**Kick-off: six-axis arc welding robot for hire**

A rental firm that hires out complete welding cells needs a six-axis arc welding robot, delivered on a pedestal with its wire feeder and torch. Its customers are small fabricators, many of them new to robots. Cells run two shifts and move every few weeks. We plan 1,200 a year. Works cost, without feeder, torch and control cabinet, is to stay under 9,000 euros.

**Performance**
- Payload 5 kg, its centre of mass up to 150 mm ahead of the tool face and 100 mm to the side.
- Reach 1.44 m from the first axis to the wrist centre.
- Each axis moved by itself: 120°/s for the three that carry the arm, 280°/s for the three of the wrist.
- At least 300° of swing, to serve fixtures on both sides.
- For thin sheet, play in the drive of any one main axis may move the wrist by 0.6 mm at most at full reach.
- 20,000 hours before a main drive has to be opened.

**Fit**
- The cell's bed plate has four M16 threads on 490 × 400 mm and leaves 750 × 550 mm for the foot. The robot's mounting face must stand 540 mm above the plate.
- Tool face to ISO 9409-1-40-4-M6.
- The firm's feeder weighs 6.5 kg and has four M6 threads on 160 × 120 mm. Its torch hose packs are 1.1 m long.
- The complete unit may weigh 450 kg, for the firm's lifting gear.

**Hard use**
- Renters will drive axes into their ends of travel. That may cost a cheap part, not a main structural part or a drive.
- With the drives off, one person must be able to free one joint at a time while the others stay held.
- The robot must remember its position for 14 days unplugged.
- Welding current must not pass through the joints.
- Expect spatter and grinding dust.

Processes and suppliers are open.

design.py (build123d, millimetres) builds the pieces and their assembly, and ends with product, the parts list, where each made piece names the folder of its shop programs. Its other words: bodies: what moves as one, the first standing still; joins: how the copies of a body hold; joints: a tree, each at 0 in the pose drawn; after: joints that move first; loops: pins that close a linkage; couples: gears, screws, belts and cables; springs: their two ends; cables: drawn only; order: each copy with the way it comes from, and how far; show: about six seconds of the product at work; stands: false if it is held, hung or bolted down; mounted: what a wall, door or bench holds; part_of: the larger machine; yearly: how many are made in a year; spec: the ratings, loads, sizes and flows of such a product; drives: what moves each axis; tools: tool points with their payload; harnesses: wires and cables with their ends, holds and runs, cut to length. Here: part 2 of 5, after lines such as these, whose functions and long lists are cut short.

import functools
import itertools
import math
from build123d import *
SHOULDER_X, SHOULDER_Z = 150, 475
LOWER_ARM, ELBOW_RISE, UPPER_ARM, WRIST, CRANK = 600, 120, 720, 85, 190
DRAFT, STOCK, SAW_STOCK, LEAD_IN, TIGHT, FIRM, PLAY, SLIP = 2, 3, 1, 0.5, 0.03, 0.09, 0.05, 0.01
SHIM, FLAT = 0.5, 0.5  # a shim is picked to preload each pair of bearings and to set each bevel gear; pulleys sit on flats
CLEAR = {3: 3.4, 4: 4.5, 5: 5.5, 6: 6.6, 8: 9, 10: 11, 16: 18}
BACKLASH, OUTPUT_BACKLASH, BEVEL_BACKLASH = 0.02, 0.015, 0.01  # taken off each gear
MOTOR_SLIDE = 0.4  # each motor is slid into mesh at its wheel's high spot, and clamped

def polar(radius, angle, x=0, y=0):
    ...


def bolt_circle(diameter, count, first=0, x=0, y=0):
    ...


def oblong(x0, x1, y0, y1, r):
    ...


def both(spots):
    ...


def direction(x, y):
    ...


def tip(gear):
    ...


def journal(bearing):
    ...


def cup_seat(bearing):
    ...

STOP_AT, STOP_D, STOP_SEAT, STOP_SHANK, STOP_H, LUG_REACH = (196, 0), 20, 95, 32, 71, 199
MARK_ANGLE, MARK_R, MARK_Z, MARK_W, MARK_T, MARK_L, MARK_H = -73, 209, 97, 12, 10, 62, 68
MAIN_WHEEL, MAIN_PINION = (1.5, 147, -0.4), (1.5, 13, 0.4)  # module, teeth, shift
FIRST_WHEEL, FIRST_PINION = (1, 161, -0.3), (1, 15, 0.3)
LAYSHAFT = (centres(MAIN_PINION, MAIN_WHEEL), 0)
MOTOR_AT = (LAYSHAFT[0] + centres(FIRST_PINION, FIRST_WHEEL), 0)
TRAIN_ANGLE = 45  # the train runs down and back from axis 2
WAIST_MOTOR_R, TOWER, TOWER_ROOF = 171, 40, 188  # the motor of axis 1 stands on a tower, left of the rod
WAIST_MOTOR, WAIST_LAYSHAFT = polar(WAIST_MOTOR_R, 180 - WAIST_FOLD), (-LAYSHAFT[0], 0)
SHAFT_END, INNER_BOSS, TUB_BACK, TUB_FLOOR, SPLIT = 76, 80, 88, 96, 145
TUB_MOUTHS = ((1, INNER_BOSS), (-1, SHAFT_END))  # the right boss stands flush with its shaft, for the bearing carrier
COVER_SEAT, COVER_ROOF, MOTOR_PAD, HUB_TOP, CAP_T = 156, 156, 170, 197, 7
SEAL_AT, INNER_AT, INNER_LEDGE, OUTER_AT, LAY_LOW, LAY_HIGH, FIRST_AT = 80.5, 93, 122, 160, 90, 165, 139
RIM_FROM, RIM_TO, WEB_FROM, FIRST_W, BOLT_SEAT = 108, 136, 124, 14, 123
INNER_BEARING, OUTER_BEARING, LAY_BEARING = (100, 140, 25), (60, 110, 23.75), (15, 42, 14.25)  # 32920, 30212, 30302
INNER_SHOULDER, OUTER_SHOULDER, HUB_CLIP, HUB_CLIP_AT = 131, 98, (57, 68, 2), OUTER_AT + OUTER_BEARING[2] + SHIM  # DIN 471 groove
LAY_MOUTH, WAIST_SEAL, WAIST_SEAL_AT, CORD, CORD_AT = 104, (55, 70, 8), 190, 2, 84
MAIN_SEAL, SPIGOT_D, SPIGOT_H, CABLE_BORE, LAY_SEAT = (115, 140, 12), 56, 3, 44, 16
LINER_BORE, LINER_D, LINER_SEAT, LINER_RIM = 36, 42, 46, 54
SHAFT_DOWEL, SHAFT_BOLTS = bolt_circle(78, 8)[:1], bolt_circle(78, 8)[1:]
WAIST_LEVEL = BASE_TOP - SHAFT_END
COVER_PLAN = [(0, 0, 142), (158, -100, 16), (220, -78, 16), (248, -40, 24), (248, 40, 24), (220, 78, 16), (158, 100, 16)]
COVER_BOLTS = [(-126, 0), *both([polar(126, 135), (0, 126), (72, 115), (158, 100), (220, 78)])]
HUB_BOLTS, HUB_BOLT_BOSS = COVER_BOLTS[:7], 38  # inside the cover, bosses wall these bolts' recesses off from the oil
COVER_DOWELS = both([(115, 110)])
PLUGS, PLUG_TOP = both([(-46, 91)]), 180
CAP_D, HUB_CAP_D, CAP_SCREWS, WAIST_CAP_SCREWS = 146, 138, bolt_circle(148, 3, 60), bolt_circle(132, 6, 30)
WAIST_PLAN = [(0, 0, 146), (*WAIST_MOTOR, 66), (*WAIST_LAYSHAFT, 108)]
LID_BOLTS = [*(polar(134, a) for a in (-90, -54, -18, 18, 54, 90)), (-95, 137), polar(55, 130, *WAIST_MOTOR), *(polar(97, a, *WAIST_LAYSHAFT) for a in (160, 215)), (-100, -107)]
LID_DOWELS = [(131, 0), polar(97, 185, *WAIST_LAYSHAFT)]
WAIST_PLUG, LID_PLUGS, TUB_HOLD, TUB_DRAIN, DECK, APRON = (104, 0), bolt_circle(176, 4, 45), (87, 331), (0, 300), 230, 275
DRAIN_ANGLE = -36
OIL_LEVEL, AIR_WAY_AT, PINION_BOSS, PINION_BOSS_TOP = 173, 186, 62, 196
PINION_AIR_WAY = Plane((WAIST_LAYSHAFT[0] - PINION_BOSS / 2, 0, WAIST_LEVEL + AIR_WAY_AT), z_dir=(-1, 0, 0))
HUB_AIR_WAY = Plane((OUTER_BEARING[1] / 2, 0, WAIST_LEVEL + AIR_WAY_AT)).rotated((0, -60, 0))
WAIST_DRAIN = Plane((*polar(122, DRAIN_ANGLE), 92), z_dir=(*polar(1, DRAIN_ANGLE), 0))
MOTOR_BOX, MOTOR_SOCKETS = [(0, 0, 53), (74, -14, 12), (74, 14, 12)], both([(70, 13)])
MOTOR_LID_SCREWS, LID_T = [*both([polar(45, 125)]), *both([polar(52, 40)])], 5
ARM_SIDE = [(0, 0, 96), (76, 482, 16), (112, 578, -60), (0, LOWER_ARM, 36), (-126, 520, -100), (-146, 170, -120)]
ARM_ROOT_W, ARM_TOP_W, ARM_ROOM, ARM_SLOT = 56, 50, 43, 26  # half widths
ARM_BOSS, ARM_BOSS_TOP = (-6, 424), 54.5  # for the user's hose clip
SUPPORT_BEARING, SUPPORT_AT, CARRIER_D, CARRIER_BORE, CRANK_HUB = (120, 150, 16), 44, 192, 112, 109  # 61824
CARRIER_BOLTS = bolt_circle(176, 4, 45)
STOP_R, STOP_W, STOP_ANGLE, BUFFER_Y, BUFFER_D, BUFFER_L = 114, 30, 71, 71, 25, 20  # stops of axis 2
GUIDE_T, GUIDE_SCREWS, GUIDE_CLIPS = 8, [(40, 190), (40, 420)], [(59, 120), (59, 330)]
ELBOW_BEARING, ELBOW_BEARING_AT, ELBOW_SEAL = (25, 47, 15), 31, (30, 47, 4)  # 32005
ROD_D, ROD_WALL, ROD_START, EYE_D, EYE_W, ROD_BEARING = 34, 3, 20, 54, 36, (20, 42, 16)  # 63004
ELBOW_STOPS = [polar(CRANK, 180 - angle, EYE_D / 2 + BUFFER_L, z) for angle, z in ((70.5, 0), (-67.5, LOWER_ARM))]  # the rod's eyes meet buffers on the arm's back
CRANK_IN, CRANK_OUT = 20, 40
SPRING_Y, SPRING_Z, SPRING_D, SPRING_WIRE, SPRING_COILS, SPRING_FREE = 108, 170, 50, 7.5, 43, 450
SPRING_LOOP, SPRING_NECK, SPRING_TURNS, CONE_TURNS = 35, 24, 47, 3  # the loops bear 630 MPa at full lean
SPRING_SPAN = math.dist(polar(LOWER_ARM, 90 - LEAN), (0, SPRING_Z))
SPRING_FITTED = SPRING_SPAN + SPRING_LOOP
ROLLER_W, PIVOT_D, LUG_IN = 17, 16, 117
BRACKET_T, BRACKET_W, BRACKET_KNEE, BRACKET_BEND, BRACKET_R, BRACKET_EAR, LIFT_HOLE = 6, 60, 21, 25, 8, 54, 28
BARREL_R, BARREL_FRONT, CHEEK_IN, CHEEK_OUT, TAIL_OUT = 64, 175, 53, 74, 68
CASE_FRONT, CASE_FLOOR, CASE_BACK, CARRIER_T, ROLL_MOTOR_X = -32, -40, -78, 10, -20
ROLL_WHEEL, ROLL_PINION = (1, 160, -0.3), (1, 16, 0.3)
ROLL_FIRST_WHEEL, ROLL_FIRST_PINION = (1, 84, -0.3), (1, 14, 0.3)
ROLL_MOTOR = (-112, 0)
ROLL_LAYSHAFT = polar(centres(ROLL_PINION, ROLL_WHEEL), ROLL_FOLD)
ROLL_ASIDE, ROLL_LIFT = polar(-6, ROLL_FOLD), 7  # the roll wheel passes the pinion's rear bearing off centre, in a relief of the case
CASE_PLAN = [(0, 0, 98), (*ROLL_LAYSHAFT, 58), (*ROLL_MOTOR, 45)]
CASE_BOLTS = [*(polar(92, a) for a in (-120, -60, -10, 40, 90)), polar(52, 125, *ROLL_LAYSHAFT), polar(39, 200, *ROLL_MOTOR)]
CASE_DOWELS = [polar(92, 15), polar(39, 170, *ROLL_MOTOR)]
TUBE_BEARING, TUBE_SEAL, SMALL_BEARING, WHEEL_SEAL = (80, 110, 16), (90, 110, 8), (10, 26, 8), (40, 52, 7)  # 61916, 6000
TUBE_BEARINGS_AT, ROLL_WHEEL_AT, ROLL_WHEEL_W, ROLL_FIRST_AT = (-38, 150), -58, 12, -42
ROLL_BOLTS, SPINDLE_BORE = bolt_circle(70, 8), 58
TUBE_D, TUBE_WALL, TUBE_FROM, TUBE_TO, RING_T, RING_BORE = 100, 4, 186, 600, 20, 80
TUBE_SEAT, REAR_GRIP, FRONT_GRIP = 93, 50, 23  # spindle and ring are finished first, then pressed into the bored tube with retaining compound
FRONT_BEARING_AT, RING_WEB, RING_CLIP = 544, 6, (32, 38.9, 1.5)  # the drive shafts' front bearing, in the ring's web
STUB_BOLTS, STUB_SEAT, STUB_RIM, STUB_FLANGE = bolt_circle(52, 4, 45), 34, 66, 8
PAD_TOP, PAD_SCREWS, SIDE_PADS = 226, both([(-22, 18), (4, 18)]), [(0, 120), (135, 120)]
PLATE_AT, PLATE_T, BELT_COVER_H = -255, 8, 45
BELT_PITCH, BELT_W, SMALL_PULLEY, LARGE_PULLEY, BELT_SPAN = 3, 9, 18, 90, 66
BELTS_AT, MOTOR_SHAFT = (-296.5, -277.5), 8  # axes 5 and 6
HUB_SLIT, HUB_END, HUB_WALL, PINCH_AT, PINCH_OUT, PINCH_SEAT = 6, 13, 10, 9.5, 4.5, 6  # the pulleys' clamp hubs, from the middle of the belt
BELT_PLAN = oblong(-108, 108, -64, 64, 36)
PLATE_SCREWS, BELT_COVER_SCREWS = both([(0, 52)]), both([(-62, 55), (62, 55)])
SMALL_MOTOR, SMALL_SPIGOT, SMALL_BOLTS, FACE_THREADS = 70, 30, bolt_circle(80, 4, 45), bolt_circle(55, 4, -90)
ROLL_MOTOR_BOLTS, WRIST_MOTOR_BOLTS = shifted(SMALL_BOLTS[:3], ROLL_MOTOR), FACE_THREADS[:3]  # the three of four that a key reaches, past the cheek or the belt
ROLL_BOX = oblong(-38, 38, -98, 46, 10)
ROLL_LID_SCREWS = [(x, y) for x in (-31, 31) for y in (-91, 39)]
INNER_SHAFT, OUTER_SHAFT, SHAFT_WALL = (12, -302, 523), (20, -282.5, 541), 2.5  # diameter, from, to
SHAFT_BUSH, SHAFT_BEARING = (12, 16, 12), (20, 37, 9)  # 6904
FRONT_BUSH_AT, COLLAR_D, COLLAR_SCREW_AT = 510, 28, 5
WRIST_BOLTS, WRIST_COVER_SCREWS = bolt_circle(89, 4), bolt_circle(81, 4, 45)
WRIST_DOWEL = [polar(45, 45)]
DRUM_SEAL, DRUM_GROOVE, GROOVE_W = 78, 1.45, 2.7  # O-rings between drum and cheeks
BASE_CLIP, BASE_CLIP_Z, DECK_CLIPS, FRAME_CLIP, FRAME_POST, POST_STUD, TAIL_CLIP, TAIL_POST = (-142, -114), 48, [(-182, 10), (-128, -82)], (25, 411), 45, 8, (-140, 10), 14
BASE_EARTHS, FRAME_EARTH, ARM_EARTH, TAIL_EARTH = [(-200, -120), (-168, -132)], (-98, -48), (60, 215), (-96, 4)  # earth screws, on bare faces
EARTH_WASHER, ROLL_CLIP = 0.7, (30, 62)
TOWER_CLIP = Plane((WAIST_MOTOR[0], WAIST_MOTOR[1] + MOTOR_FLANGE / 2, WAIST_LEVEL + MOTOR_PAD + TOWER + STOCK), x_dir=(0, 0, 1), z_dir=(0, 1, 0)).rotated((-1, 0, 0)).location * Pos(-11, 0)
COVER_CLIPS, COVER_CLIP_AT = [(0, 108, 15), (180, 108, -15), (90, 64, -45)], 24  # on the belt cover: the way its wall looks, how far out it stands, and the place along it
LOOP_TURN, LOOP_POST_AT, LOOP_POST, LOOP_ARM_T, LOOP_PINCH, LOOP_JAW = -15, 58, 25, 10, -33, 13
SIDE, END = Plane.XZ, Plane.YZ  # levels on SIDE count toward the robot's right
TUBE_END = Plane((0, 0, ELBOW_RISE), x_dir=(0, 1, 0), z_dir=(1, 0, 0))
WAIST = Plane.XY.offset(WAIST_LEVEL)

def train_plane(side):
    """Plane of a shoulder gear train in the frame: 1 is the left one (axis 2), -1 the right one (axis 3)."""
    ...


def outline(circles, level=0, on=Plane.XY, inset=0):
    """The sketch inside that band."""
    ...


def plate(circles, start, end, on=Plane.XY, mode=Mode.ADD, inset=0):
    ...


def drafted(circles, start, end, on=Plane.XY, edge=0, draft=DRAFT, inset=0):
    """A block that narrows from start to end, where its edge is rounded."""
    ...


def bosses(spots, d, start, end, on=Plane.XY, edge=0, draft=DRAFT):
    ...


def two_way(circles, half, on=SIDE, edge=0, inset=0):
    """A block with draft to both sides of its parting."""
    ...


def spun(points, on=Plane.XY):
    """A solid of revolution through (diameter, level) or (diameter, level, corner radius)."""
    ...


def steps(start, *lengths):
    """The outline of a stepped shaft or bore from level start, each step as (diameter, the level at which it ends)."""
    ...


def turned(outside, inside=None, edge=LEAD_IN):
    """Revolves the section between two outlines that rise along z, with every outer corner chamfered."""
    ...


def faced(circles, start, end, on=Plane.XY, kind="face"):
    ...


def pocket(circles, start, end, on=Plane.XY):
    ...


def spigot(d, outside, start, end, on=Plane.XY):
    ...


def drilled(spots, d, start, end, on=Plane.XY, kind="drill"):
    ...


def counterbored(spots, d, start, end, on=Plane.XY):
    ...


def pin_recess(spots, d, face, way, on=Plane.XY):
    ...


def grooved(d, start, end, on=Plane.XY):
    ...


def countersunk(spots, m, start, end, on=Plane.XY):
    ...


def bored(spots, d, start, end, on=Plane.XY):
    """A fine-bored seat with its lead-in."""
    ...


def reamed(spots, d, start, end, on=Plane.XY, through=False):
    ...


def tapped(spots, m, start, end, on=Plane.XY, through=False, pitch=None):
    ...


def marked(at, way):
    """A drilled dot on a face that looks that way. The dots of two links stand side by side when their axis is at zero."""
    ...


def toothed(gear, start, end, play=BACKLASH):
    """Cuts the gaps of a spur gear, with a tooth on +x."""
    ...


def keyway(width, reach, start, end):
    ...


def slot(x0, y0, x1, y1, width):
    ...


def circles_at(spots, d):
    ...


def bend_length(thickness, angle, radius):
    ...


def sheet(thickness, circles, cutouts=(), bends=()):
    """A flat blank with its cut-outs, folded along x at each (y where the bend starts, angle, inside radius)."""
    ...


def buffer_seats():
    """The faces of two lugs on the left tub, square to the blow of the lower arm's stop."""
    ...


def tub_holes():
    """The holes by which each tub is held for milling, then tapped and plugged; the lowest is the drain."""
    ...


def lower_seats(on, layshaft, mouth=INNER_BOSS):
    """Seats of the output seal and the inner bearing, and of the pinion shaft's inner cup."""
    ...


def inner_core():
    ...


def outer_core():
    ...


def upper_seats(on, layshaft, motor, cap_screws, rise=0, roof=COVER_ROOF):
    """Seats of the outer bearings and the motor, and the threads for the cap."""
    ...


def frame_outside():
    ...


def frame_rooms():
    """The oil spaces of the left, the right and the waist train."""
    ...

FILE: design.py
def make_frame():
    pivot = (SHOULDER_X, SHOULDER_Z + SPRING_Z)
    with BuildPart() as frame:
        add(frame_outside() - frame_rooms())
        faced(oblong(-260, 180, -180, 200, 0), SPLIT - STOCK, SPLIT, WAIST)
        tapped(LID_BOLTS, 8, SPLIT, SPLIT + 16, WAIST)
        reamed(LID_DOWELS, 8, SPLIT, DECK - WAIST_LEVEL, WAIST, through=True)
        upper_seats(WAIST, WAIST_LAYSHAFT, WAIST_MOTOR, WAIST_CAP_SCREWS, TOWER, TOWER_ROOF)
        faced([(0, 0, CAP_D / 2 + 4)], HUB_TOP + STOCK, HUB_TOP, WAIST, "back face")
        counterbored([WAIST_PLUG, FRAME_EARTH], 24, DECK + 1, DECK - 1)
        tapped([FRAME_EARTH], 6, DECK - 1, DECK - 13)
        tapped([WAIST_PLUG], 16, DECK - 1, WAIST_LEVEL + OIL_LEVEL, through=True, pitch=1.5)
        counterbored([WAIST_LAYSHAFT], 32, LAY_HIGH + LAY_BEARING[2] + 2, AIR_WAY_AT, WAIST)
        drilled([(0, 0)], 8.5, 0, (OUTER_BEARING[1] - PINION_BOSS) / 2 - LAYSHAFT[0] - 1, PINION_AIR_WAY)
        tapped([(0, 0)], 10, 0, -13, PINION_AIR_WAY)
        drilled([(0, 0)], 5, 2, -24, HUB_AIR_WAY)
        tapped(DECK_CLIPS, 6, MOTOR_PAD + STOCK, MOTOR_PAD - 8, WAIST)
        for side, mouth in TUB_MOUTHS:
            train = train_plane(side)
            faced(oblong(-120, 320, DECK + 6 if side > 0 else 0, 700, 0), -side * (SPLIT + STOCK), -side * SPLIT, SIDE)
            lower_seats(train, LAYSHAFT, mouth)
            faced([(0, 0, CARRIER_D / 2 + 2)], mouth - STOCK - 1, mouth, train, "back face")
            tapped(COVER_BOLTS, 8, SPLIT, SPLIT - 18, train)
            reamed(COVER_DOWELS, 8, SPLIT, SPLIT - 12, train)
            tapped(tub_holes(), 6, -side * TUB_FLOOR, -side * TUB_BACK, SIDE, through=True)
            reamed([pivot], 12, -side * SPLIT, -side * LUG_IN, SIDE, through=True)
        tapped([FRAME_CLIP], 6, -TUB_FLOOR, -TUB_BACK, SIDE, through=True)
        tapped([(0, 0)], 6, 0, -10, Plane(TOWER_CLIP))
        counterbored(CARRIER_BOLTS, 15, INNER_LEDGE, TUB_FLOOR - 1, train_plane(-1))
        drilled(CARRIER_BOLTS, CLEAR[8], TUB_FLOOR - 1, SHAFT_END - STOCK, train_plane(-1))
        for seat in buffer_seats():
            tapped([(0, 0)], 6, 0, -12, seat)
    return frame.part


@functools.cache
def waist_lid_room():
    with BuildPart() as room:
        add(drafted([(0, 0, 117)], SPLIT + STOCK + 1, 104, edge=5))
        add(drafted([(0, 0, 99)], 110, TUB_BACK + 1, edge=4))
        add(bosses([WAIST_LAYSHAFT], 62, SPLIT + STOCK + 1, 107, draft=1))
        add(drafted([(*WAIST_LAYSHAFT, 86), (*WAIST_MOTOR, 30)], SPLIT + STOCK + 1, 135, edge=2))
        add(bosses([(0, 0)], 161, INNER_BOSS, INNER_LEDGE + STOCK), mode=Mode.SUBTRACT)
        add(bosses([WAIST_LAYSHAFT], 60, INNER_BOSS, 107), mode=Mode.SUBTRACT)
        add(inner_core())
    return room.part


@functools.cache
def waist_lid_outside():
    with BuildPart() as lid:
        add(drafted(WAIST_PLAN, SPLIT + STOCK, 128, edge=6, inset=1))
        add(spun([(0, INNER_BOSS), (214, INNER_BOSS, 3), (216, 96, 3), (240, 99, 8), (276, 130), (0, 130)]))
        add(bosses([WAIST_LAYSHAFT], 78, 130, INNER_BOSS + 1, edge=10))
        add(drafted(oblong(-LUG_REACH - STOCK, -150, -16, 16, 3), 130, 104, edge=1.5))  # stop lug
        add(drafted(slot(*polar(100, MARK_ANGLE), *polar(132, MARK_ANGLE), 16), 130, 106, edge=3))  # faces the zero mark
        add(drafted(oblong(90, 123.5, -11, 11, 5), 130, INNER_BOSS + 2, edge=2).rotate(Axis.Z, DRAIN_ANGLE))
    return lid.part


def make_waist_lid():
    with BuildPart() as lid:
        add(waist_lid_outside() - waist_lid_room())
        faced(oblong(-260, 180, -180, 200, 0), SPLIT + STOCK, SPLIT)
        lower_seats(Plane.XY, WAIST_LAYSHAFT)
        reamed(LID_DOWELS, 8, SPLIT, SPLIT - 9)
        pin_recess(LID_DOWELS, 8, SPLIT, -1)
        drilled(LID_BOLTS, CLEAR[8], SPLIT, 128)
        counterbored(LID_BOLTS, 15, 106, SPLIT - 12)
        pocket(slot(-LUG_REACH - 10.5, -18, -LUG_REACH - 10.5, 18, 21), 104, 125)  # the lug's end passes the zero mark by 3
        tapped(LID_PLUGS, 8, INNER_BOSS, TUB_BACK + 1, through=True)  # the holes by which it is held for milling
        tapped([(0, 0)], 8, 1, -12, WAIST_DRAIN)
        drilled([(0, 0)], 6.8, 1, -27, WAIST_DRAIN)
        marked((*polar(139.5, MARK_ANGLE), 116), (*polar(1, MARK_ANGLE), 0))
    return lid.part


@functools.cache
def gear_cover_room():
    with BuildPart() as room:
        add(spun([(148, SPLIT), (150, 173, 4), (222, 161, 6), (224, SPLIT)]))
        add(bosses(PLUGS, 44, 180, SPLIT - 1) + bosses([LAYSHAFT], 64, 180, SPLIT - 1), mode=Mode.SUBTRACT)
        add(drafted([(0, 0, 115), (*LAYSHAFT, 88), (*MOTOR_AT, 28), (*LAYSHAFT, 88)], SPLIT - STOCK - 1, COVER_ROOF, edge=2))
        add(bosses(HUB_BOLTS, HUB_BOLT_BOSS, PLUG_TOP, SPLIT - STOCK - 2), mode=Mode.SUBTRACT)
        add(outer_core())
    return room.part


@functools.cache
def gear_cover_outside():
    crown = [(0, 0, 118), (156, -80, 10), (216, -62, 10), (250, -42, 18), (250, 42, 18), (216, 62, 10), (156, 80, 10)]
    with BuildPart() as cover:
        loft([outline(COVER_PLAN, SPLIT - STOCK), outline(COVER_PLAN, 158, inset=0.6), outline(crown, MOTOR_PAD + 1.5)], ruled=True)
        fillet(cover.edges().filter_by_position(Axis.Z, 157.9, 158.1), 6)
        add(spun([(0, 165), (232, 165), (232, MOTOR_PAD + 1), (CAP_D + 6, 182, 5), (CAP_D + 2, HUB_TOP + STOCK), (0, HUB_TOP + STOCK)]))
        add(bosses([LAYSHAFT], 66, 165, 190, edge=3, draft=5))
        add(bosses(CAP_SCREWS, 20, 176, HUB_TOP + STOCK))
        add(bosses(PLUGS, 44, 160, PLUG_TOP + 2, edge=2, draft=5))
    return cover.part


def gear_cover(filler):
    """One casting serves both sides; the boss that comes uppermost takes the filler plug."""
    with BuildPart() as cover:
        add(gear_cover_outside() - gear_cover_room())
        faced(oblong(-160, 290, -160, 160, 0), SPLIT - STOCK, SPLIT)
        reamed(COVER_DOWELS, 8, SPLIT, MOTOR_PAD, through=True)
        pin_recess(COVER_DOWELS, 8, SPLIT, 1)
        drilled(COVER_BOLTS, CLEAR[8], SPLIT, COVER_SEAT + 2)
        pocket([(0, 0, CAP_D / 2 + 12)], HUB_TOP + STOCK, HUB_TOP)
        upper_seats(Plane.XY, LAYSHAFT, MOTOR_AT, CAP_SCREWS)
        for x, y in HUB_BOLTS:  # round the hub the bolts' recesses open to the rim
            pocket(slot(x, y, *polar(16, direction(x, y), x, y), 24), 173, COVER_SEAT)
        counterbored(COVER_BOLTS[len(HUB_BOLTS):], 20, 173, COVER_SEAT)
        counterbored([LAYSHAFT], 42, 190, 188.5)
        counterbored([filler], 26, PLUG_TOP + 2, PLUG_TOP - 2)
        tapped([filler], 16, PLUG_TOP - 2, COVER_ROOF, through=True, pitch=1.5)
    return cover.part


def make_gear_cover():
    return gear_cover(PLUGS[0])


def make_right_gear_cover():
    return gear_cover(PLUGS[1])


@functools.cache
def hub_cap_casting():
    with BuildPart() as cap:
        add(bosses([(0, 0)], HUB_CAP_D, -2, CAP_T, edge=4, draft=3) + bosses(CAP_SCREWS, 18, -2, CAP_T - 2, edge=1, draft=3))
        add(bosses([(0, 0)], OUTER_BEARING[1], -3, 2, edge=2, draft=10), mode=Mode.SUBTRACT)
    return cap.part


def make_hub_cap():
    with BuildPart() as cap:
        add(hub_cap_casting())
        faced(oblong(-90, 90, -90, 90, 0), -2, 0)
        counterbored(CAP_SCREWS, 11, CAP_T, CAP_T - 3)
        drilled(CAP_SCREWS, CLEAR[6], CAP_T - 3, 0)
    return cap.part


def make_waist_cap():
    low, top = WAIST_SEAL_AT - 1, HUB_TOP + CAP_T
    with BuildPart() as cap:
        turned(steps(low, (cup_seat(OUTER_BEARING) - PLAY, HUB_TOP), (CAP_D, top)), steps(low, (WAIST_SEAL[1], WAIST_SEAL_AT + WAIST_SEAL[2]), (LINER_SEAT, top - 2), (LINER_RIM, top)))
        counterbored(WAIST_CAP_SCREWS, 11, top, top - 3)
        drilled(WAIST_CAP_SCREWS, CLEAR[6], top - 3, HUB_TOP)
    return cap.part


def make_cable_liner():
    """It hangs from the waist cap through the hollow shaft, and turns with the frame."""
    foot, top = BASE_CLIP_Z + LOOP_POST - WAIST_LEVEL, HUB_TOP + CAP_T
    with BuildPart() as liner:
        turned(steps(foot, (LINER_D, HUB_TOP), (LINER_SEAT + FIRM, top - 2), (LINER_RIM - 0.5, top)), [(LINER_BORE + 4, foot), *steps(foot + 6, (LINER_BORE, top))])
    return liner.part


def make_loop_arm():
    """It is clamped on the liner's foot and carries the inner end of the trunk's loop."""
    bore = LINER_D / 2 + 0.02
    jaw = [(0, 0, 28), (-27, LOOP_JAW + 3, -3), (LOOP_PINCH - 5, LOOP_JAW - 2, 2), (LOOP_PINCH - 6, 2, 1), (-bore - 1, 2, 1)]
    with BuildPart() as arm:
        sheet(LOOP_ARM_T, [(LOOP_POST_AT, 0, 10), *jaw, (0, 0, -bore), *((x, -y, r) for x, y, r in jaw[::-1])])
        tapped([(LOOP_POST_AT, 0)], 6, LOOP_ARM_T, 0, through=True)
        drilled([(LOOP_PINCH, LOOP_ARM_T / 2)], CLEAR[5], -LOOP_JAW, -1, SIDE)
        tapped([(LOOP_PINCH, LOOP_ARM_T / 2)], 5, LOOP_JAW, 1, SIDE, through=True)
    return arm.part


def make_seal_ring():
    """The track of the output seal, clamped between the driven hub and the inner cone."""
    bore = INNER_BEARING[0] + 0.1
    with BuildPart() as track:
        turned(steps(SHAFT_END, (MAIN_SEAL[0], INNER_AT)), steps(SHAFT_END, (bore, CORD_AT - GROOVE_W / 2), (bore + 1.6 * CORD, CORD_AT + GROOVE_W / 2), (bore, INNER_AT)), edge=0.3)
    return track.part


@functools.cache
def output_wheel_forging():
    outside = tip(MAIN_WHEEL) + 4
    return spun([(0, 70), (104, 70, 3), (116, 119, 3), (122, WEB_FROM, 3), (196, WEB_FROM, 4), (200, RIM_FROM - 2, 2), (outside, RIM_FROM - 2, 2), (outside + 4, 128),
                 (outside, RIM_TO + 2, 2), (75, RIM_TO + 2, 4), (64, HUB_TOP + 1, 3), (0, HUB_TOP + 1)])


def make_output_wheel():
    low, top, shoulder = SHAFT_END - SPIGOT_H, HUB_TOP - 1, WEB_FROM - 3
    with BuildPart() as wheel:
        turned([*steps(low, (SPIGOT_D - PLAY, SHAFT_END), (journal(INNER_BEARING), RIM_FROM), (tip(MAIN_WHEEL), RIM_TO), (journal(OUTER_BEARING), HUB_CLIP_AT - 0.15), (HUB_CLIP[0], HUB_CLIP_AT + HUB_CLIP[2]),
                       (OUTER_BEARING[0] - 0.1, WAIST_SEAL_AT - 0.5), (WAIST_SEAL[0], top - 1.5)), (WAIST_SEAL[0] - 1.5, top)], steps(low, (CABLE_BORE, top)), edge=0.3)
        spigot(journal(INNER_BEARING), 124, RIM_FROM, shoulder)
        add(output_wheel_forging(), mode=Mode.INTERSECT)
        counterbored(SHAFT_BOLTS, 17.5, RIM_TO, BOLT_SEAT)
        drilled(SHAFT_BOLTS, CLEAR[10], BOLT_SEAT, SHAFT_END)
        reamed(SHAFT_DOWEL, 8, SHAFT_END, SHAFT_END + 10)
        toothed(MAIN_WHEEL, RIM_FROM, RIM_TO, OUTPUT_BACKLASH)
    return wheel.part


def make_pinion_shaft():
    with BuildPart() as shaft:
        turned(steps(LAY_LOW + 1, (journal(LAY_BEARING), LAY_LOW + LAY_BEARING[2]), (tip(MAIN_PINION), FIRST_AT), (LAY_SEAT + TIGHT, LAY_HIGH - 2 * SHIM), (journal(LAY_BEARING), LAY_HIGH + 13)))
        pocket(slot(0, FIRST_AT + 5.5, 0, FIRST_AT + 20.5, 5), LAY_SEAT / 2 + 1, LAY_SEAT / 2 - 3, END)
        toothed(MAIN_PINION, LAY_LOW + LAY_BEARING[2], FIRST_AT, OUTPUT_BACKLASH)
    return shaft.part


def make_intermediate_wheel():
    with BuildPart() as wheel:
        turned(steps(FIRST_AT, (tip(FIRST_WHEEL), FIRST_AT + FIRST_W), (28, LAY_HIGH - SHIM)), steps(FIRST_AT, (LAY_SEAT, LAY_HIGH - SHIM)))
        drilled(bolt_circle(104, 10), 25, FIRST_AT + FIRST_W, FIRST_AT)
        keyway(5, LAY_SEAT / 2 + 2.3, FIRST_AT, LAY_HIGH - SHIM)
        toothed(FIRST_WHEEL, FIRST_AT, FIRST_AT + FIRST_W)
    return wheel.part


@functools.cache
def motor_lid_casting():
    with BuildPart() as lid:
        add(drafted(MOTOR_BOX, -2, LID_T + 1, edge=3, draft=3))
        add(bosses([(0, 0)], 48, LID_T, LID_T + 5, edge=2, draft=10))
        add(bosses([(0, 0)], 38, -3, 4, edge=2, draft=10), mode=Mode.SUBTRACT)
    return lid.part


def make_motor_lid():
    with BuildPart() as lid:
        add(motor_lid_casting())
        faced(oblong(-70, 100, -70, 70, 0), -2, 0)
        counterbored(MOTOR_LID_SCREWS, 9, LID_T + 1, LID_T - 1)
        drilled(MOTOR_LID_SCREWS, CLEAR[4], LID_T - 1, 0)
    return lid.part


# ---- Lower arm, crank, rod and springs
@functools.cache
def lower_arm_outside():
    flank = Plane((0, -ARM_ROOT_W, 0), x_dir=(1, 0, 0), z_dir=(0, -LOWER_ARM, ARM_ROOT_W - ARM_TOP_W))
    with BuildPart() as arm:
        add(drafted(ARM_SIDE, 0, ARM_ROOT_W + 4, SIDE, draft=1.5))
        split(bisect_by=flank, keep=Keep.BOTTOM)
        fillet(arm.faces().sort_by(Axis.Y)[0].edges(), 8)
        add(bosses([(0, LOWER_ARM)], 60, 40, ARM_TOP_W + 2, SIDE))
        mirror(about=Plane.XZ)
        add(two_way([(0, 0, 100), (86, 74, 14)], ARM_ROOT_W + 1, edge=4))
        add(two_way(oblong(96, 104, 10, 50, 3), 18, edge=2))  # pad for the calibration gauge
        add(bosses([(0, 0)], 180, 50, SUPPORT_AT + SUPPORT_BEARING[2] + STOCK, SIDE, draft=10))
        add(bosses([(0, 0)], 168, -50, -SHAFT_END + 6, SIDE, edge=4, draft=5))
        add(bosses([(0, 0)], 112, -50, -SHAFT_END - STOCK, SIDE))
        add(drafted(slot(0, 70, 0, STOP_R, STOP_W), -48, -SHAFT_END + 1, SIDE, edge=3))  # stop lug
        add(two_way(oblong(ELBOW_STOPS[1][0] - 2, -20, ELBOW_STOPS[1][1] - 15, ELBOW_STOPS[1][1] + 15, 2), 14))
        add(bosses(GUIDE_SCREWS, 17, -ARM_ROOT_W, -ARM_TOP_W, SIDE, draft=15), mode=Mode.SUBTRACT)
        add(drafted(slot(88, 470, 88.5, 470, 14), 0, 42, SIDE, edge=3))
        add(drafted(slot(88, 470, 88.5, 470, 14), 0, -42, SIDE, edge=3))
        add(bosses([ARM_BOSS], 20, ARM_TOP_W - 2, ARM_BOSS_TOP, SIDE, edge=1.5, draft=8))
    return arm.part


@functools.cache
def lower_arm_room():
    with BuildPart() as room:
        add(two_way([(80, -40, 8), (77, 478, 8), (40, 530, 8), (-11, 530, 8), (-11, -40, 8)], ARM_ROOM, edge=4))
        add(two_way([(-120, -120, 8), (120, -120, 8), (120, -33, 8), (60, -15, -10), (5, 162, 8), (-120, 162, 8)], ARM_ROOM))
        add(bosses([(0, 0)], SUPPORT_BEARING[1] - 2 * STOCK, ARM_ROOM - 3, SHAFT_END, SIDE))
        add(two_way([(-70, 512, 10), (100, 512, 10), (100, 575, 10), (16, 622, -6), (-2, 660, 10), (-70, 660, 10)], ARM_SLOT))
        add([drafted([(0, z, 13)], x + 14, -30, END) for x, z in ELBOW_STOPS[1:]] + bosses([(0, ELBOW_STOPS[0][1])], 42, -22, ELBOW_STOPS[0][0] + 14, END, edge=3), mode=Mode.SUBTRACT)
        add(bosses([(0, ELBOW_STOPS[0][1])], BUFFER_D + 8, -30, ELBOW_STOPS[0][0], END) + [two_way(oblong(-60, -25, 150, 202, 2), 20)])
    return room.part


def make_lower_arm():
    seat, wheel = SUPPORT_AT + SUPPORT_BEARING[2], SIDE.rotated((0, 180, 0))
    with BuildPart() as arm:
        add(lower_arm_outside() - lower_arm_room())
        pocket([(0, 0, 92)], seat + STOCK, seat, SIDE)
        bored([(0, 0)], cup_seat(SUPPORT_BEARING), seat, ARM_ROOM - 1, SIDE)
        faced([(0, 0, 60)], -SHAFT_END - STOCK, -SHAFT_END, SIDE)
        bored([(0, 0)], SPIGOT_D, -SHAFT_END, -SHAFT_END + SPIGOT_H + 1, SIDE)
        tapped(SHAFT_BOLTS, 10, -SHAFT_END, -ARM_ROOM, wheel, through=True)
        reamed(SHAFT_DOWEL, 8, -SHAFT_END, -SHAFT_END + 12, wheel)
        drilled(GUIDE_SCREWS, CLEAR[6], -ARM_ROOT_W, 1 - ARM_ROOM, SIDE)
        tapped(GUIDE_SCREWS, 8, ARM_ROOT_W, ARM_ROOM - 1, SIDE, through=True)
        tapped([ARM_BOSS], 6, ARM_BOSS_TOP, ARM_ROOM - 1, SIDE, through=True)
        x, z = ELBOW_STOPS[1]
        pocket(slot(x - 10.5, z - 16, x - 10.5, z + 16, 21), -15, 15, SIDE)
        for x, z in ELBOW_STOPS:
            tapped([(0, z)], 6, x, x + 14, END, through=True)
        marked((100 - 1.7, -50, 0), (1, 0, 0))
        marked((0, -ARM_TOP_W - 0.5, LOWER_ARM - 50), (0, -1, 0))
        for way in (1, -1):
            pocket([(0, LOWER_ARM, 32)], way * (ARM_TOP_W + 2), way * (ARM_TOP_W + 0.5), SIDE)
            bored([(0, LOWER_ARM)], cup_seat(ELBOW_BEARING), way * (ARM_TOP_W + 0.5), way * ELBOW_BEARING_AT, SIDE)
            pocket([(0, LOWER_ARM, 20)], way * ELBOW_BEARING_AT, way * (ELBOW_BEARING_AT - 1), SIDE)
    return arm.part


def make_cable_guide():
    """The harness is clipped and earthed to it on the bench; the two slide into the arm from its root, and out again, by two screws outside."""
    with BuildPart() as guide:
        sheet(GUIDE_T, oblong(25, 70, 105, 435, 6))
        tapped([*GUIDE_SCREWS, *GUIDE_CLIPS, ARM_EARTH], 6, GUIDE_T, 0, through=True)
    return guide.part


def bearing_carrier_casting():
    low, top = SUPPORT_AT - 2, SHAFT_END + 2
    return spun([(107, low), (128, low), (133, 61.5, 3), (CARRIER_D + 4, 62), (CARRIER_D + 5, top), (104, top)])


def make_bearing_carrier():
    """It floats on its bolts until the left gearbox has given the arm its axis, and is clamped then."""
    with BuildPart() as carrier:
        turned(steps(SUPPORT_AT, (SUPPORT_BEARING[0], SUPPORT_AT + SUPPORT_BEARING[2]), (128, SHAFT_END - 12), (CARRIER_D, SHAFT_END)), steps(SUPPORT_AT, (CARRIER_BORE, SHAFT_END - 2), (MAIN_SEAL[0] + 3, SHAFT_END)))
        tapped(CARRIER_BOLTS, 8, SHAFT_END, SHAFT_END - 12, through=True)
        marked((*polar(CARRIER_D / 2, 180 - TRAIN_ANGLE), SHAFT_END - 8), (*polar(1, 180 - TRAIN_ANGLE), 0))
    return carrier.part


@functools.cache
def crank_casting():
    with BuildPart() as crank:
        add(drafted([(0, 0, 42), (CRANK, 0, 24)], CRANK_IN - STOCK, CRANK_OUT, edge=4))
        add(bosses([(0, 0)], CRANK_HUB + 2 * STOCK, CRANK_IN - STOCK, SHAFT_END + STOCK, draft=1.2))
        add(bosses([(0, 0)], 51, SHAFT_END + STOCK, CRANK_IN + 16, edge=8, draft=4), mode=Mode.SUBTRACT)
        add(drafted([(82, 0, 22), (146, 0, 16)], CRANK_OUT + 1, 30, edge=4, draft=5), mode=Mode.SUBTRACT)
    return crank.part


def make_crank():
    with BuildPart() as crank:
        add(crank_casting())
        faced(oblong(-60, 230, -60, 60, 0), CRANK_IN - STOCK, CRANK_IN)
        faced([(0, 0, 60)], SHAFT_END + STOCK, SHAFT_END)
        spigot(CRANK_HUB, CRANK_HUB + 5 * STOCK, SHAFT_END, SUPPORT_AT - 3)
        bored([(0, 0)], SPIGOT_D, SHAFT_END, SHAFT_END - SPIGOT_H - 1)
        tapped(SHAFT_BOLTS, 10, SHAFT_END, SHAFT_END - 27)
        reamed(SHAFT_DOWEL, 8, SHAFT_END, SHAFT_END - 12)
        counterbored([(CRANK, 0)], 32, CRANK_OUT, CRANK_OUT - 2)
        reamed([(CRANK, 0)], ROD_BEARING[0], CRANK_OUT - 2, CRANK_IN, through=True)
    return crank.part


def make_rod_tube():
    with BuildPart() as tube:
        add(pipe(ROD_D, ROD_WALL, ROD_START, LOWER_ARM - ROD_START))
        for z, level in both([(0, ROD_D / 2), (LOWER_ARM, ROD_D / 2)]):
            faced([(0, z, EYE_D / 2)], level, -level / ROD_D, SIDE, "notch")
    return tube.part


def make_rod_eye():
    half, seat = EYE_W / 2, ROD_BEARING[2] / 2
    with BuildPart() as eye:
        turned(steps(-half, (EYE_D, half)), steps(-half, (36, half)))
        bored([(0, 0)], ROD_BEARING[1], half, -seat)
        grooved(44.5, seat + 1.85, seat)  # DIN 472 groove
    return eye.part


def make_rod_spacer():
    with BuildPart() as spacer:
        turned(steps(ROD_BEARING[2] / 2, (26, CRANK_IN)), steps(ROD_BEARING[2] / 2, (ROD_BEARING[0] + 0.5, CRANK_IN)))
    return spacer.part


def rod_pin(head, start, end):
    with BuildPart() as pin:
        turned(steps(start - head, (26, start), (ROD_BEARING[0], end)))
        tapped([(0, 0)], 8, end, end - 16)
    return pin.part


def make_crank_pin():
    return rod_pin(8, -ROD_BEARING[2] / 2, CRANK_OUT - 2.5)


def make_tail_pin():
    return rod_pin(4, -TAIL_OUT + 1, TAIL_OUT - 1.5)


def make_stub_shaft():
    """Its journal slides into the cone, and its shoulder preloads it; its nose stays clear of the relief in the bore's floor."""
    nose, seat, flange = ELBOW_BEARING_AT, ELBOW_BEARING[0] - SLIP, CHEEK_OUT + SHIM
    shoulder, roller = ELBOW_BEARING_AT + ELBOW_BEARING[2], SPRING_Y - ROLLER_W / 2 - 0.2
    with BuildPart() as stub:
        turned([(seat - 3, nose), *steps(nose + 2, (seat, shoulder), (ELBOW_SEAL[0], CHEEK_IN), (STUB_SEAT - TIGHT, flange), (STUB_RIM, CHEEK_OUT + STUB_FLANGE), (26, roller), (PIVOT_D - PLAY, roller + ROLLER_W + 0.4))])
        tapped([(0, 0)], 8, roller + ROLLER_W + 0.4, roller + 1)
        countersunk(STUB_BOLTS, 5, CHEEK_OUT + STUB_FLANGE, flange)
    return stub.part

def make_elbow_shim():
    """It rides in on the stub shaft, under its flange, and is changed from outside."""
    with BuildPart() as shim:
        sheet(SHIM, [(0, 0, STUB_RIM / 2)], circles_at([(0, 0)], STUB_SEAT + 0.3) + circles_at(STUB_BOLTS, CLEAR[5]))
    return shim.part


def make_spring_pivot():
    roller = SPRING_Y - ROLLER_W / 2 - 0.2
    with BuildPart() as pivot:
        turned(steps(roller - 3, (24, roller), (PIVOT_D - PLAY, LUG_IN), (12 - TIGHT, SPLIT - 1.5)))
        tapped([(0, 0)], 8, SPLIT - 1.5, SPLIT - 16.5)
    return pivot.part


def make_spring_roller():
    half, root = ROLLER_W / 2, SPRING_LOOP - 2 * SPRING_WIRE - 0.1
    with BuildPart() as roller:
        turned(steps(-half, (26, -4.5), (root, half)), steps(-half, (PIVOT_D, half)))
    return roller.part


def make_balance_spring():
    """One wire; at each end it narrows in a cone to a small loop."""
    mean, loop, centre = (SPRING_D - SPRING_WIRE) / 2, (SPRING_LOOP - SPRING_WIRE) / 2, SPRING_LOOP / 2
    pitch = (SPRING_SPAN - 2 * SPRING_NECK) / SPRING_TURNS
    half = [(x, 0, z) for x, z in (polar(loop, angle, 0, centre) for angle in range(130, 391, 20))]
    for turns in (k / 8 for k in range(2, 4 * SPRING_TURNS + 1)):
        radius = SPRING_WIRE + (mean - SPRING_WIRE) * math.sin(math.pi / 2 * min(1, turns / CONE_TURNS))
        half.append((*polar(radius, 360 * turns), centre + SPRING_NECK + pitch * turns))
    path = Edge.make_spline([Vector(at) for at in half + [(x, -y, SPRING_FITTED - z) for x, y, z in half[-2::-1]]])
    with BuildPart() as spring:
        with BuildSketch(Plane(path @ 0, z_dir=path % 0)):
            Circle(SPRING_WIRE / 2)
        sweep(path=Wire([path.trim(k / SPRING_TURNS, (k + 1) / SPRING_TURNS) for k in range(SPRING_TURNS)]))
    return spring.part


def make_spring_bracket():
    half, seat = BRACKET_W / 2, COVER_PLAN[0][2] + 0.5
    heel, top = math.sqrt(seat**2 - half**2) - SPRING_Z, BRACKET_KNEE + bend_length(BRACKET_T, BRACKET_BEND, BRACKET_R) + BRACKET_EAR
    with BuildPart() as bracket:
        sheet(BRACKET_T, [(2 - half, heel + 2.5, 2), (0, -SPRING_Z, -seat), (half - 2, heel + 2.5, 2), (half - 4, top - 4, 4), (4 - half, top - 4, 4)],
              [[(0, 0, CLEAR[8] / 2)], [(0, top - 23, LIFT_HOLE / 2)]], [(BRACKET_KNEE, BRACKET_BEND, BRACKET_R)])
    return bracket.part


# ---- Upper arm
@functools.cache
def elbow_housing_outside():
    with BuildPart() as housing:
        add(two_way([(0, 0, 42), (48, 6, 20), (128, 100, 10), (-30, 100, 10)], CHEEK_OUT - 3, edge=6))
        add(two_way([(-146, -34, 20), (-24, -34, 20), (-24, 10, 12), (-CRANK, -2, 24)], TAIL_OUT, edge=5))
        add(two_way(oblong(-74, -20, 0, 70, 8), TAIL_OUT - 2, edge=4))
        plate(oblong(-CHEEK_IN, CHEEK_IN, -100, 58, 8), -260, 200, END, Mode.SUBTRACT)
        add(spun([(0, CASE_FRONT - 2), (2 * BARREL_R + 14, CASE_FRONT - 2), (2 * BARREL_R, CASE_FRONT + 8, 8), (2 * BARREL_R, 150, 4), (2 * BARREL_R + 10, 156, 3), (2 * BARREL_R + 10, BARREL_FRONT + STOCK), (0, BARREL_FRONT + STOCK)], TUBE_END))
        add(drafted(CASE_PLAN, CASE_BACK - STOCK, CASE_FRONT, TUBE_END, edge=9, draft=0))
        plate(oblong(-148, -76, -36, 36, 9), CASE_FRONT - 4, ROLL_MOTOR_X + STOCK, TUBE_END)
        add(bosses([ROLL_LAYSHAFT], 40, CASE_FRONT - 2, -24, TUBE_END, edge=3))
        add(two_way(oblong(-50, 18, 160, PAD_TOP + STOCK, 6), 30, edge=3))
        for way in (1, -1):
            add(bosses([(0, 0)], 72, way * 60, way * (CHEEK_OUT + STOCK), SIDE))
            add(bosses([(-CRANK, 0)], 40, way * 60, way * (CRANK_IN - STOCK), SIDE))
            add([drafted(rib, way * 60, way * top, SIDE, edge=3) for rib, top in ((slot(58, 6, 122, 90, 12), CHEEK_OUT + 1), (slot(-146, -44, -48, -44, 12), TAIL_OUT + 4), (slot(-120, 17, -46, 17, 9), TAIL_OUT + 4))])
        add([drafted(slot(x, z - 14, x, z + 14, 24), -52, -CHEEK_OUT - STOCK, SIDE) for x, z in SIDE_PADS])
    return housing.part


@functools.cache
def elbow_housing_room():
    rear, front = TUBE_BEARINGS_AT
    with BuildPart() as room:
        add(drafted([(0, 0, 86), (*ROLL_LAYSHAFT, 47), (*ROLL_MOTOR, 34)], CASE_BACK - STOCK - 1, CASE_FLOOR, TUBE_END, edge=2, draft=1))
        add(spun([(0, CASE_FLOOR - 2), (100, CASE_FLOOR - 2), (100, rear + 24), (112, rear + 34), (112, front - 18), (100, front - 8), (100, BARREL_FRONT + 10), (0, BARREL_FRONT + 10)], TUBE_END))
    return room.part


def make_elbow_housing():
    rear, front = TUBE_BEARINGS_AT
    with BuildPart() as housing:
        add(elbow_housing_outside() - elbow_housing_room())
        faced(oblong(-170, 110, -CASE_PLAN[0][2] - 0.5, 130, 0), CASE_BACK - STOCK, CASE_BACK, TUBE_END)
        pocket([(*ROLL_ASIDE, (tip(ROLL_WHEEL) + 1) / 2)], CASE_BACK, ROLL_WHEEL_AT - ROLL_LIFT + 1, TUBE_END)
        bored([(0, 0)], TUBE_BEARING[1], CASE_FLOOR, rear + TUBE_BEARING[2], TUBE_END)
        bored([ROLL_LAYSHAFT], SMALL_BEARING[1] + SLIP, CASE_FLOOR, CASE_FLOOR + SMALL_BEARING[2], TUBE_END)
        counterbored([ROLL_LAYSHAFT], 21, CASE_FLOOR + SMALL_BEARING[2], CASE_FLOOR + SMALL_BEARING[2] + 1, TUBE_END)
        bored([ROLL_MOTOR], SMALL_SPIGOT + 2 * MOTOR_SLIDE, CASE_FLOOR, ROLL_MOTOR_X + STOCK + 1, TUBE_END)
        tapped(ROLL_MOTOR_BOLTS, 5, ROLL_MOTOR_X, ROLL_MOTOR_X - 10, TUBE_END)
        tapped(CASE_BOLTS, 5, CASE_BACK, CASE_BACK + 14, TUBE_END)
        reamed(CASE_DOWELS, 5, CASE_BACK, CASE_BACK + 10, TUBE_END)
        faced([(0, 0, 74)], BARREL_FRONT + STOCK, BARREL_FRONT, TUBE_END)
        bored([(0, 0)], TUBE_BEARING[1], BARREL_FRONT, front, TUBE_END)
        pocket(slot(ROLL_MOTOR_X + 10.5, ELBOW_RISE - 40, ROLL_MOTOR_X + 10.5, ELBOW_RISE + 40, 21), 149, 75, SIDE)
        pocket(slot(-52, PAD_TOP + 10.5, 20, PAD_TOP + 10.5, 21), -31, 31, SIDE)
        tapped(PAD_SCREWS, 8, PAD_TOP, PAD_TOP - 18)
        pocket(oblong(-CRANK_IN, CRANK_IN, -32, 32, 11), -CRANK - 21, -CRANK + 21, END)
        for way in (1, -1):
            pocket([(0, 0, 40)], way * (CASE_PLAN[0][2] + STOCK), way * CHEEK_OUT, SIDE)
            bored([(0, 0)], STUB_SEAT, way * CHEEK_OUT, way * (CHEEK_IN - 1), SIDE)
            tapped(STUB_BOLTS, 5, way * CHEEK_OUT, way * (CHEEK_OUT - 13), SIDE)
            counterbored([(-CRANK, 0)], 28, way * TAIL_OUT, way * (TAIL_OUT - 1), SIDE)
            reamed([(-CRANK, 0)], ROD_BEARING[0], way * (TAIL_OUT - 1), way * CRANK_IN, SIDE, through=True)
        for x, z in SIDE_PADS:
            pocket(slot(x, z - 16, x, z + 16, 26), -CHEEK_OUT - STOCK, -CHEEK_OUT, SIDE)
        tapped([(x, z + k) for x, z in SIDE_PADS for k in (-14, 14)], 8, -CHEEK_OUT, -CHEEK_OUT + 11, SIDE)
        drilled([TAIL_CLIP], CLEAR[6], -TAIL_OUT, -CHEEK_IN, SIDE)
        counterbored([TAIL_EARTH], 16, TAIL_OUT, TAIL_OUT - 0.5, SIDE)
        tapped([TAIL_CLIP, TAIL_EARTH], 6, TAIL_OUT, CHEEK_IN, SIDE, through=True)
        tapped([ROLL_CLIP], 6, CHEEK_OUT - 3, CHEEK_OUT - 12, SIDE)
        marked((0, -CHEEK_IN - 5, -40), (0, 0, -1))
        marked((BARREL_FRONT - 5, 0, ELBOW_RISE + BARREL_R + 5), (0, 0, 1))
    return housing.part


@functools.cache
def drive_carrier_outside():
    back, end = CASE_BACK - CARRIER_T, PLATE_AT - STOCK
    with BuildPart() as carrier:
        add(drafted(CASE_PLAN, CASE_BACK + STOCK, back, edge=3, inset=1))
        add(drafted([(0, 0, 29.5)], back + 1, end, draft=1.2))
        add(drafted(slot(0, -52, 0, 52, 15), back + 1, end, draft=1.2))
        add(bosses(PLATE_SCREWS, 24, back + 1, end, draft=1.2))
        add(bosses([(0, 0)], 68, back + 1, back - 8, edge=3) + bosses([ROLL_LAYSHAFT], 40, back + 1, back - 7, edge=3))
    return carrier.part


def drive_carrier_core():
    return spun([(0, PLATE_AT - 30), (28, PLATE_AT - 30), (30, PLATE_AT - STOCK), (30, CASE_BACK + STOCK), (28, CASE_BACK + 30), (0, CASE_BACK + 30)])


def make_drive_carrier():
    with BuildPart() as carrier:
        add(drive_carrier_outside() - drive_carrier_core())
        faced(oblong(-170, 110, -110, 110, 0), CASE_BACK + STOCK, CASE_BACK)
        bored([(0, 0)], WHEEL_SEAL[1], CASE_BACK, CASE_BACK - WHEEL_SEAL[2] - 1)
        bored([ROLL_LAYSHAFT], SMALL_BEARING[1] + SLIP, CASE_BACK, CASE_BACK - SMALL_BEARING[2] - 0.2)  # with end float
        counterbored([ROLL_LAYSHAFT], 21, CASE_BACK - SMALL_BEARING[2], CASE_BACK - SMALL_BEARING[2] - 1)
        reamed(CASE_DOWELS, 5, CASE_BACK, CASE_BACK - CARRIER_T, through=True)
        pin_recess(CASE_DOWELS, 5, CASE_BACK, -1)
        drilled(CASE_BOLTS, CLEAR[5], CASE_BACK, CASE_BACK - CARRIER_T)
        faced(oblong(-40, 40, -70, 70, 0), PLATE_AT - STOCK, PLATE_AT)
        bored([(0, 0)], SHAFT_BEARING[1], PLATE_AT, PLATE_AT + SHAFT_BEARING[2])
        counterbored([(0, 0)], COLLAR_D + 6, PLATE_AT + SHAFT_BEARING[2], PLATE_AT + 21)
        tapped(PLATE_SCREWS, 8, PLATE_AT, PLATE_AT + 20)
    return carrier.part


def make_motor_plate():
    """Each motor slides 1.5 either way in its slots to tension the belt."""
    holes = [((0, 0), SMALL_SPIGOT + 0.4), *((spot, 6) for spot in WRIST_MOTOR_BOLTS)]
    slots = [slot(side * (BELT_SPAN + x) - 1.5, y, side * (BELT_SPAN + x) + 1.5, y, d) for side in (1, -1) for (x, y), d in holes]
    with BuildPart() as motor_plate:
        sheet(PLATE_T, BELT_PLAN, slots + circles_at([(0, 0)], 32) + circles_at(PLATE_SCREWS, CLEAR[8]))
        tapped(BELT_COVER_SCREWS, 5, PLATE_T, 0, through=True)
    return motor_plate.part


@functools.cache
def belt_cover_casting():
    with BuildPart() as room:
        add(drafted(BELT_PLAN, -STOCK - 1, BELT_COVER_H - 4, edge=4, inset=4))
        add([drafted(slot(x, y, x, 1.2 * y, 14), BELT_COVER_H, -STOCK - 2) for x, y in BELT_COVER_SCREWS], mode=Mode.SUBTRACT)
        add([drafted(slot(out - 5, along, out + 5, along, 14), BELT_COVER_H, 12, edge=3).rotate(Axis.Z, way) for way, out, along in COVER_CLIPS], mode=Mode.SUBTRACT)
    with BuildPart() as cover:
        add(drafted(BELT_PLAN, -STOCK, BELT_COVER_H, edge=6))
        add(room.part, mode=Mode.SUBTRACT)
    return cover.part


def cover_clip_seats():
    return [Rot(0, 0, way) * Pos(out, along, -STOCK) * Rot(0, 90 - DRAFT, 0) * Pos(-STOCK - COVER_CLIP_AT, 0) for way, out, along in COVER_CLIPS]


def make_belt_cover():
    with BuildPart() as cover:
        add(belt_cover_casting())
        faced(oblong(-120, 120, -80, 80, 0), -STOCK, 0)
        counterbored(BELT_COVER_SCREWS, 10, BELT_COVER_H, BELT_COVER_H - 7)
        drilled(BELT_COVER_SCREWS, CLEAR[5], BELT_COVER_H - 7, 0)
        for seat in cover_clip_seats():
            tapped([(0, 0)], 6, 0, -12, Plane(seat), through=True)
    return cover.part


def make_box_lid():
    with BuildPart() as lid:
        sheet(4, ROLL_BOX, circles_at(ROLL_LID_SCREWS, CLEAR[4]))
    return lid.part


def make_tube_spindle():
    rear, front = TUBE_BEARINGS_AT
    seat, width, end = TUBE_BEARING[0], TUBE_BEARING[2], TUBE_FROM + REAR_GRIP
    with BuildPart() as spindle:
        turned(steps(ROLL_WHEEL_AT, (seat, rear + width + 1), (seat - 1, front - 1), (seat, front + width), (TUBE_SEAL[0], BARREL_FRONT + 1), (TUBE_D, TUBE_FROM), (TUBE_SEAT + FIRM, end)),
               steps(ROLL_WHEEL_AT, (60, rear), (SPINDLE_BORE, 90), (68, TUBE_FROM), (RING_BORE, end)))
        tapped(ROLL_BOLTS, 5, ROLL_WHEEL_AT, ROLL_WHEEL_AT + 12)
        marked((0, TUBE_D / 2, BARREL_FRONT + 5), (0, 1, 0))
    return spindle.part


def pipe(d, wall, start, end):
    with BuildPart() as tube:
        with BuildSketch(Plane.XY.offset(start)):
            Circle(d / 2)
            Circle(d / 2 - wall, mode=Mode.SUBTRACT)
        extrude(amount=end - start)
    return tube.part


def make_arm_tube():
    end = TUBE_TO - RING_T
    with BuildPart() as tube:
        add(pipe(TUBE_D, TUBE_WALL, TUBE_FROM - SAW_STOCK, end + SAW_STOCK))
        for mouth, way, grip in ((TUBE_FROM, 1, REAR_GRIP), (end, -1, FRONT_GRIP)):
            faced([(0, 0, TUBE_D / 2 + 10)], mouth - way * SAW_STOCK, mouth)
            bored([(0, 0)], TUBE_SEAT, mouth, mouth + way * (grip + 2))
    return tube.part


def make_tube_pad():
    with BuildPart() as pad:
        turned(steps(0, (24, 14)))
        tapped([(0, 0)], 8, 14, 0, through=True)
    return pad.part


def make_tube_ring():
    """Its web carries the drive shafts just behind their pinions, and keeps the wrist's grease out of the tube."""
    start, clip, shoulder, seat = FRONT_BEARING_AT - 3, FRONT_BEARING_AT + SHAFT_BEARING[2], TUBE_TO - RING_T, SHAFT_BEARING[1] + SLIP
    web = shoulder - FRONT_GRIP
    with BuildPart() as ring:
        turned(steps(start, (50, web - RING_WEB), (TUBE_SEAT - 2, web), (TUBE_SEAT + FIRM, shoulder), (TUBE_D, TUBE_TO)),
               steps(start, (RING_CLIP[0], FRONT_BEARING_AT), (seat, clip), (RING_CLIP[1] + 0.1, clip + RING_CLIP[2] + 0.1), (seat, web), (RING_BORE, TUBE_TO)), edge=0.3)  # DIN 472 groove
        tapped(WRIST_BOLTS, 5, TUBE_TO, TUBE_TO - 10)
        reamed(WRIST_DOWEL, 4, TUBE_TO, TUBE_TO - 6)
    return ring.part


def make_wheel_spacer():
    with BuildPart() as spacer:
        turned(steps(ROLL_WHEEL_AT + SHIM, (88, TUBE_BEARINGS_AT[0])), steps(ROLL_WHEEL_AT + SHIM, (TUBE_BEARING[0] + 0.2, TUBE_BEARINGS_AT[0])))
    return spacer.part


def make_roll_wheel():
    back, end = ROLL_WHEEL_AT - ROLL_WHEEL_W, CASE_BACK - WHEEL_SEAL[2]
    with BuildPart() as wheel:
        turned(steps(end, (WHEEL_SEAL[0], back), (tip(ROLL_WHEEL), ROLL_WHEEL_AT), (60 - TIGHT, ROLL_WHEEL_AT + 3)), steps(end, (30, ROLL_WHEEL_AT + 3)))
        drilled(ROLL_BOLTS, CLEAR[5], back, ROLL_WHEEL_AT)
        drilled(bolt_circle(118, 8, 22.5), 24, back, ROLL_WHEEL_AT)
        toothed(ROLL_WHEEL, back, ROLL_WHEEL_AT)
    return wheel.part


def make_roll_pinion():
    shoulder, journal = ROLL_WHEEL_AT + 2, SMALL_BEARING[0]
    with BuildPart() as shaft:
        turned(steps(CASE_BACK - 7.5, (journal, CASE_BACK), (13, shoulder - 16), (tip(ROLL_PINION), shoulder), (12 + TIGHT, CASE_FLOOR), (journal, CASE_FLOOR + 7.5)), edge=0.3)
        pocket(slot(0, shoulder + 4.5, 0, shoulder + 11.5, 3), 7, 4.2, END)
        toothed(ROLL_PINION, shoulder - 16, shoulder)
    return shaft.part


def make_roll_intermediate_wheel():
    back = ROLL_WHEEL_AT + 2
    with BuildPart() as wheel:
        turned(steps(back, (tip(ROLL_FIRST_WHEEL), back + 9), (22, ROLL_FIRST_AT)), steps(back, (12, ROLL_FIRST_AT)))
        keyway(3, 7.4, back, ROLL_FIRST_AT)
        toothed(ROLL_FIRST_WHEEL, back, back + 9)
    return wheel.part


def drive_shaft(d, start, end, belt_at, seat, depth, bush=0):
    with BuildPart() as shaft:
        add(pipe(d, SHAFT_WALL, start, end))
        pocket(oblong(-10, 10, start - 6, belt_at + HUB_END + 0.5, 5.2), d / 2, d / 2 - FLAT, END)
        reamed([(0, 0)], seat, end, end - depth)
        if bush:
            reamed([(0, 0)], seat, start, start + bush)
    return shaft.part


def make_inner_shaft():
    return drive_shaft(*INNER_SHAFT, BELTS_AT[0], 8, 22)


def make_outer_shaft():
    return drive_shaft(*OUTER_SHAFT, BELTS_AT[1], SHAFT_BUSH[1], OUTER_SHAFT[2] - FRONT_BUSH_AT, SHAFT_BUSH[2])


def make_shaft_collar():
    with BuildPart() as collar:
        turned(steps(0, (24.5, 1), (COLLAR_D, 9)), steps(0, (OUTER_SHAFT[0] + 0.1, 9)), edge=0.3)
        tapped([(0, COLLAR_SCREW_AT)], 4, COLLAR_D / 2, 9, END, through=True)
    return collar.part
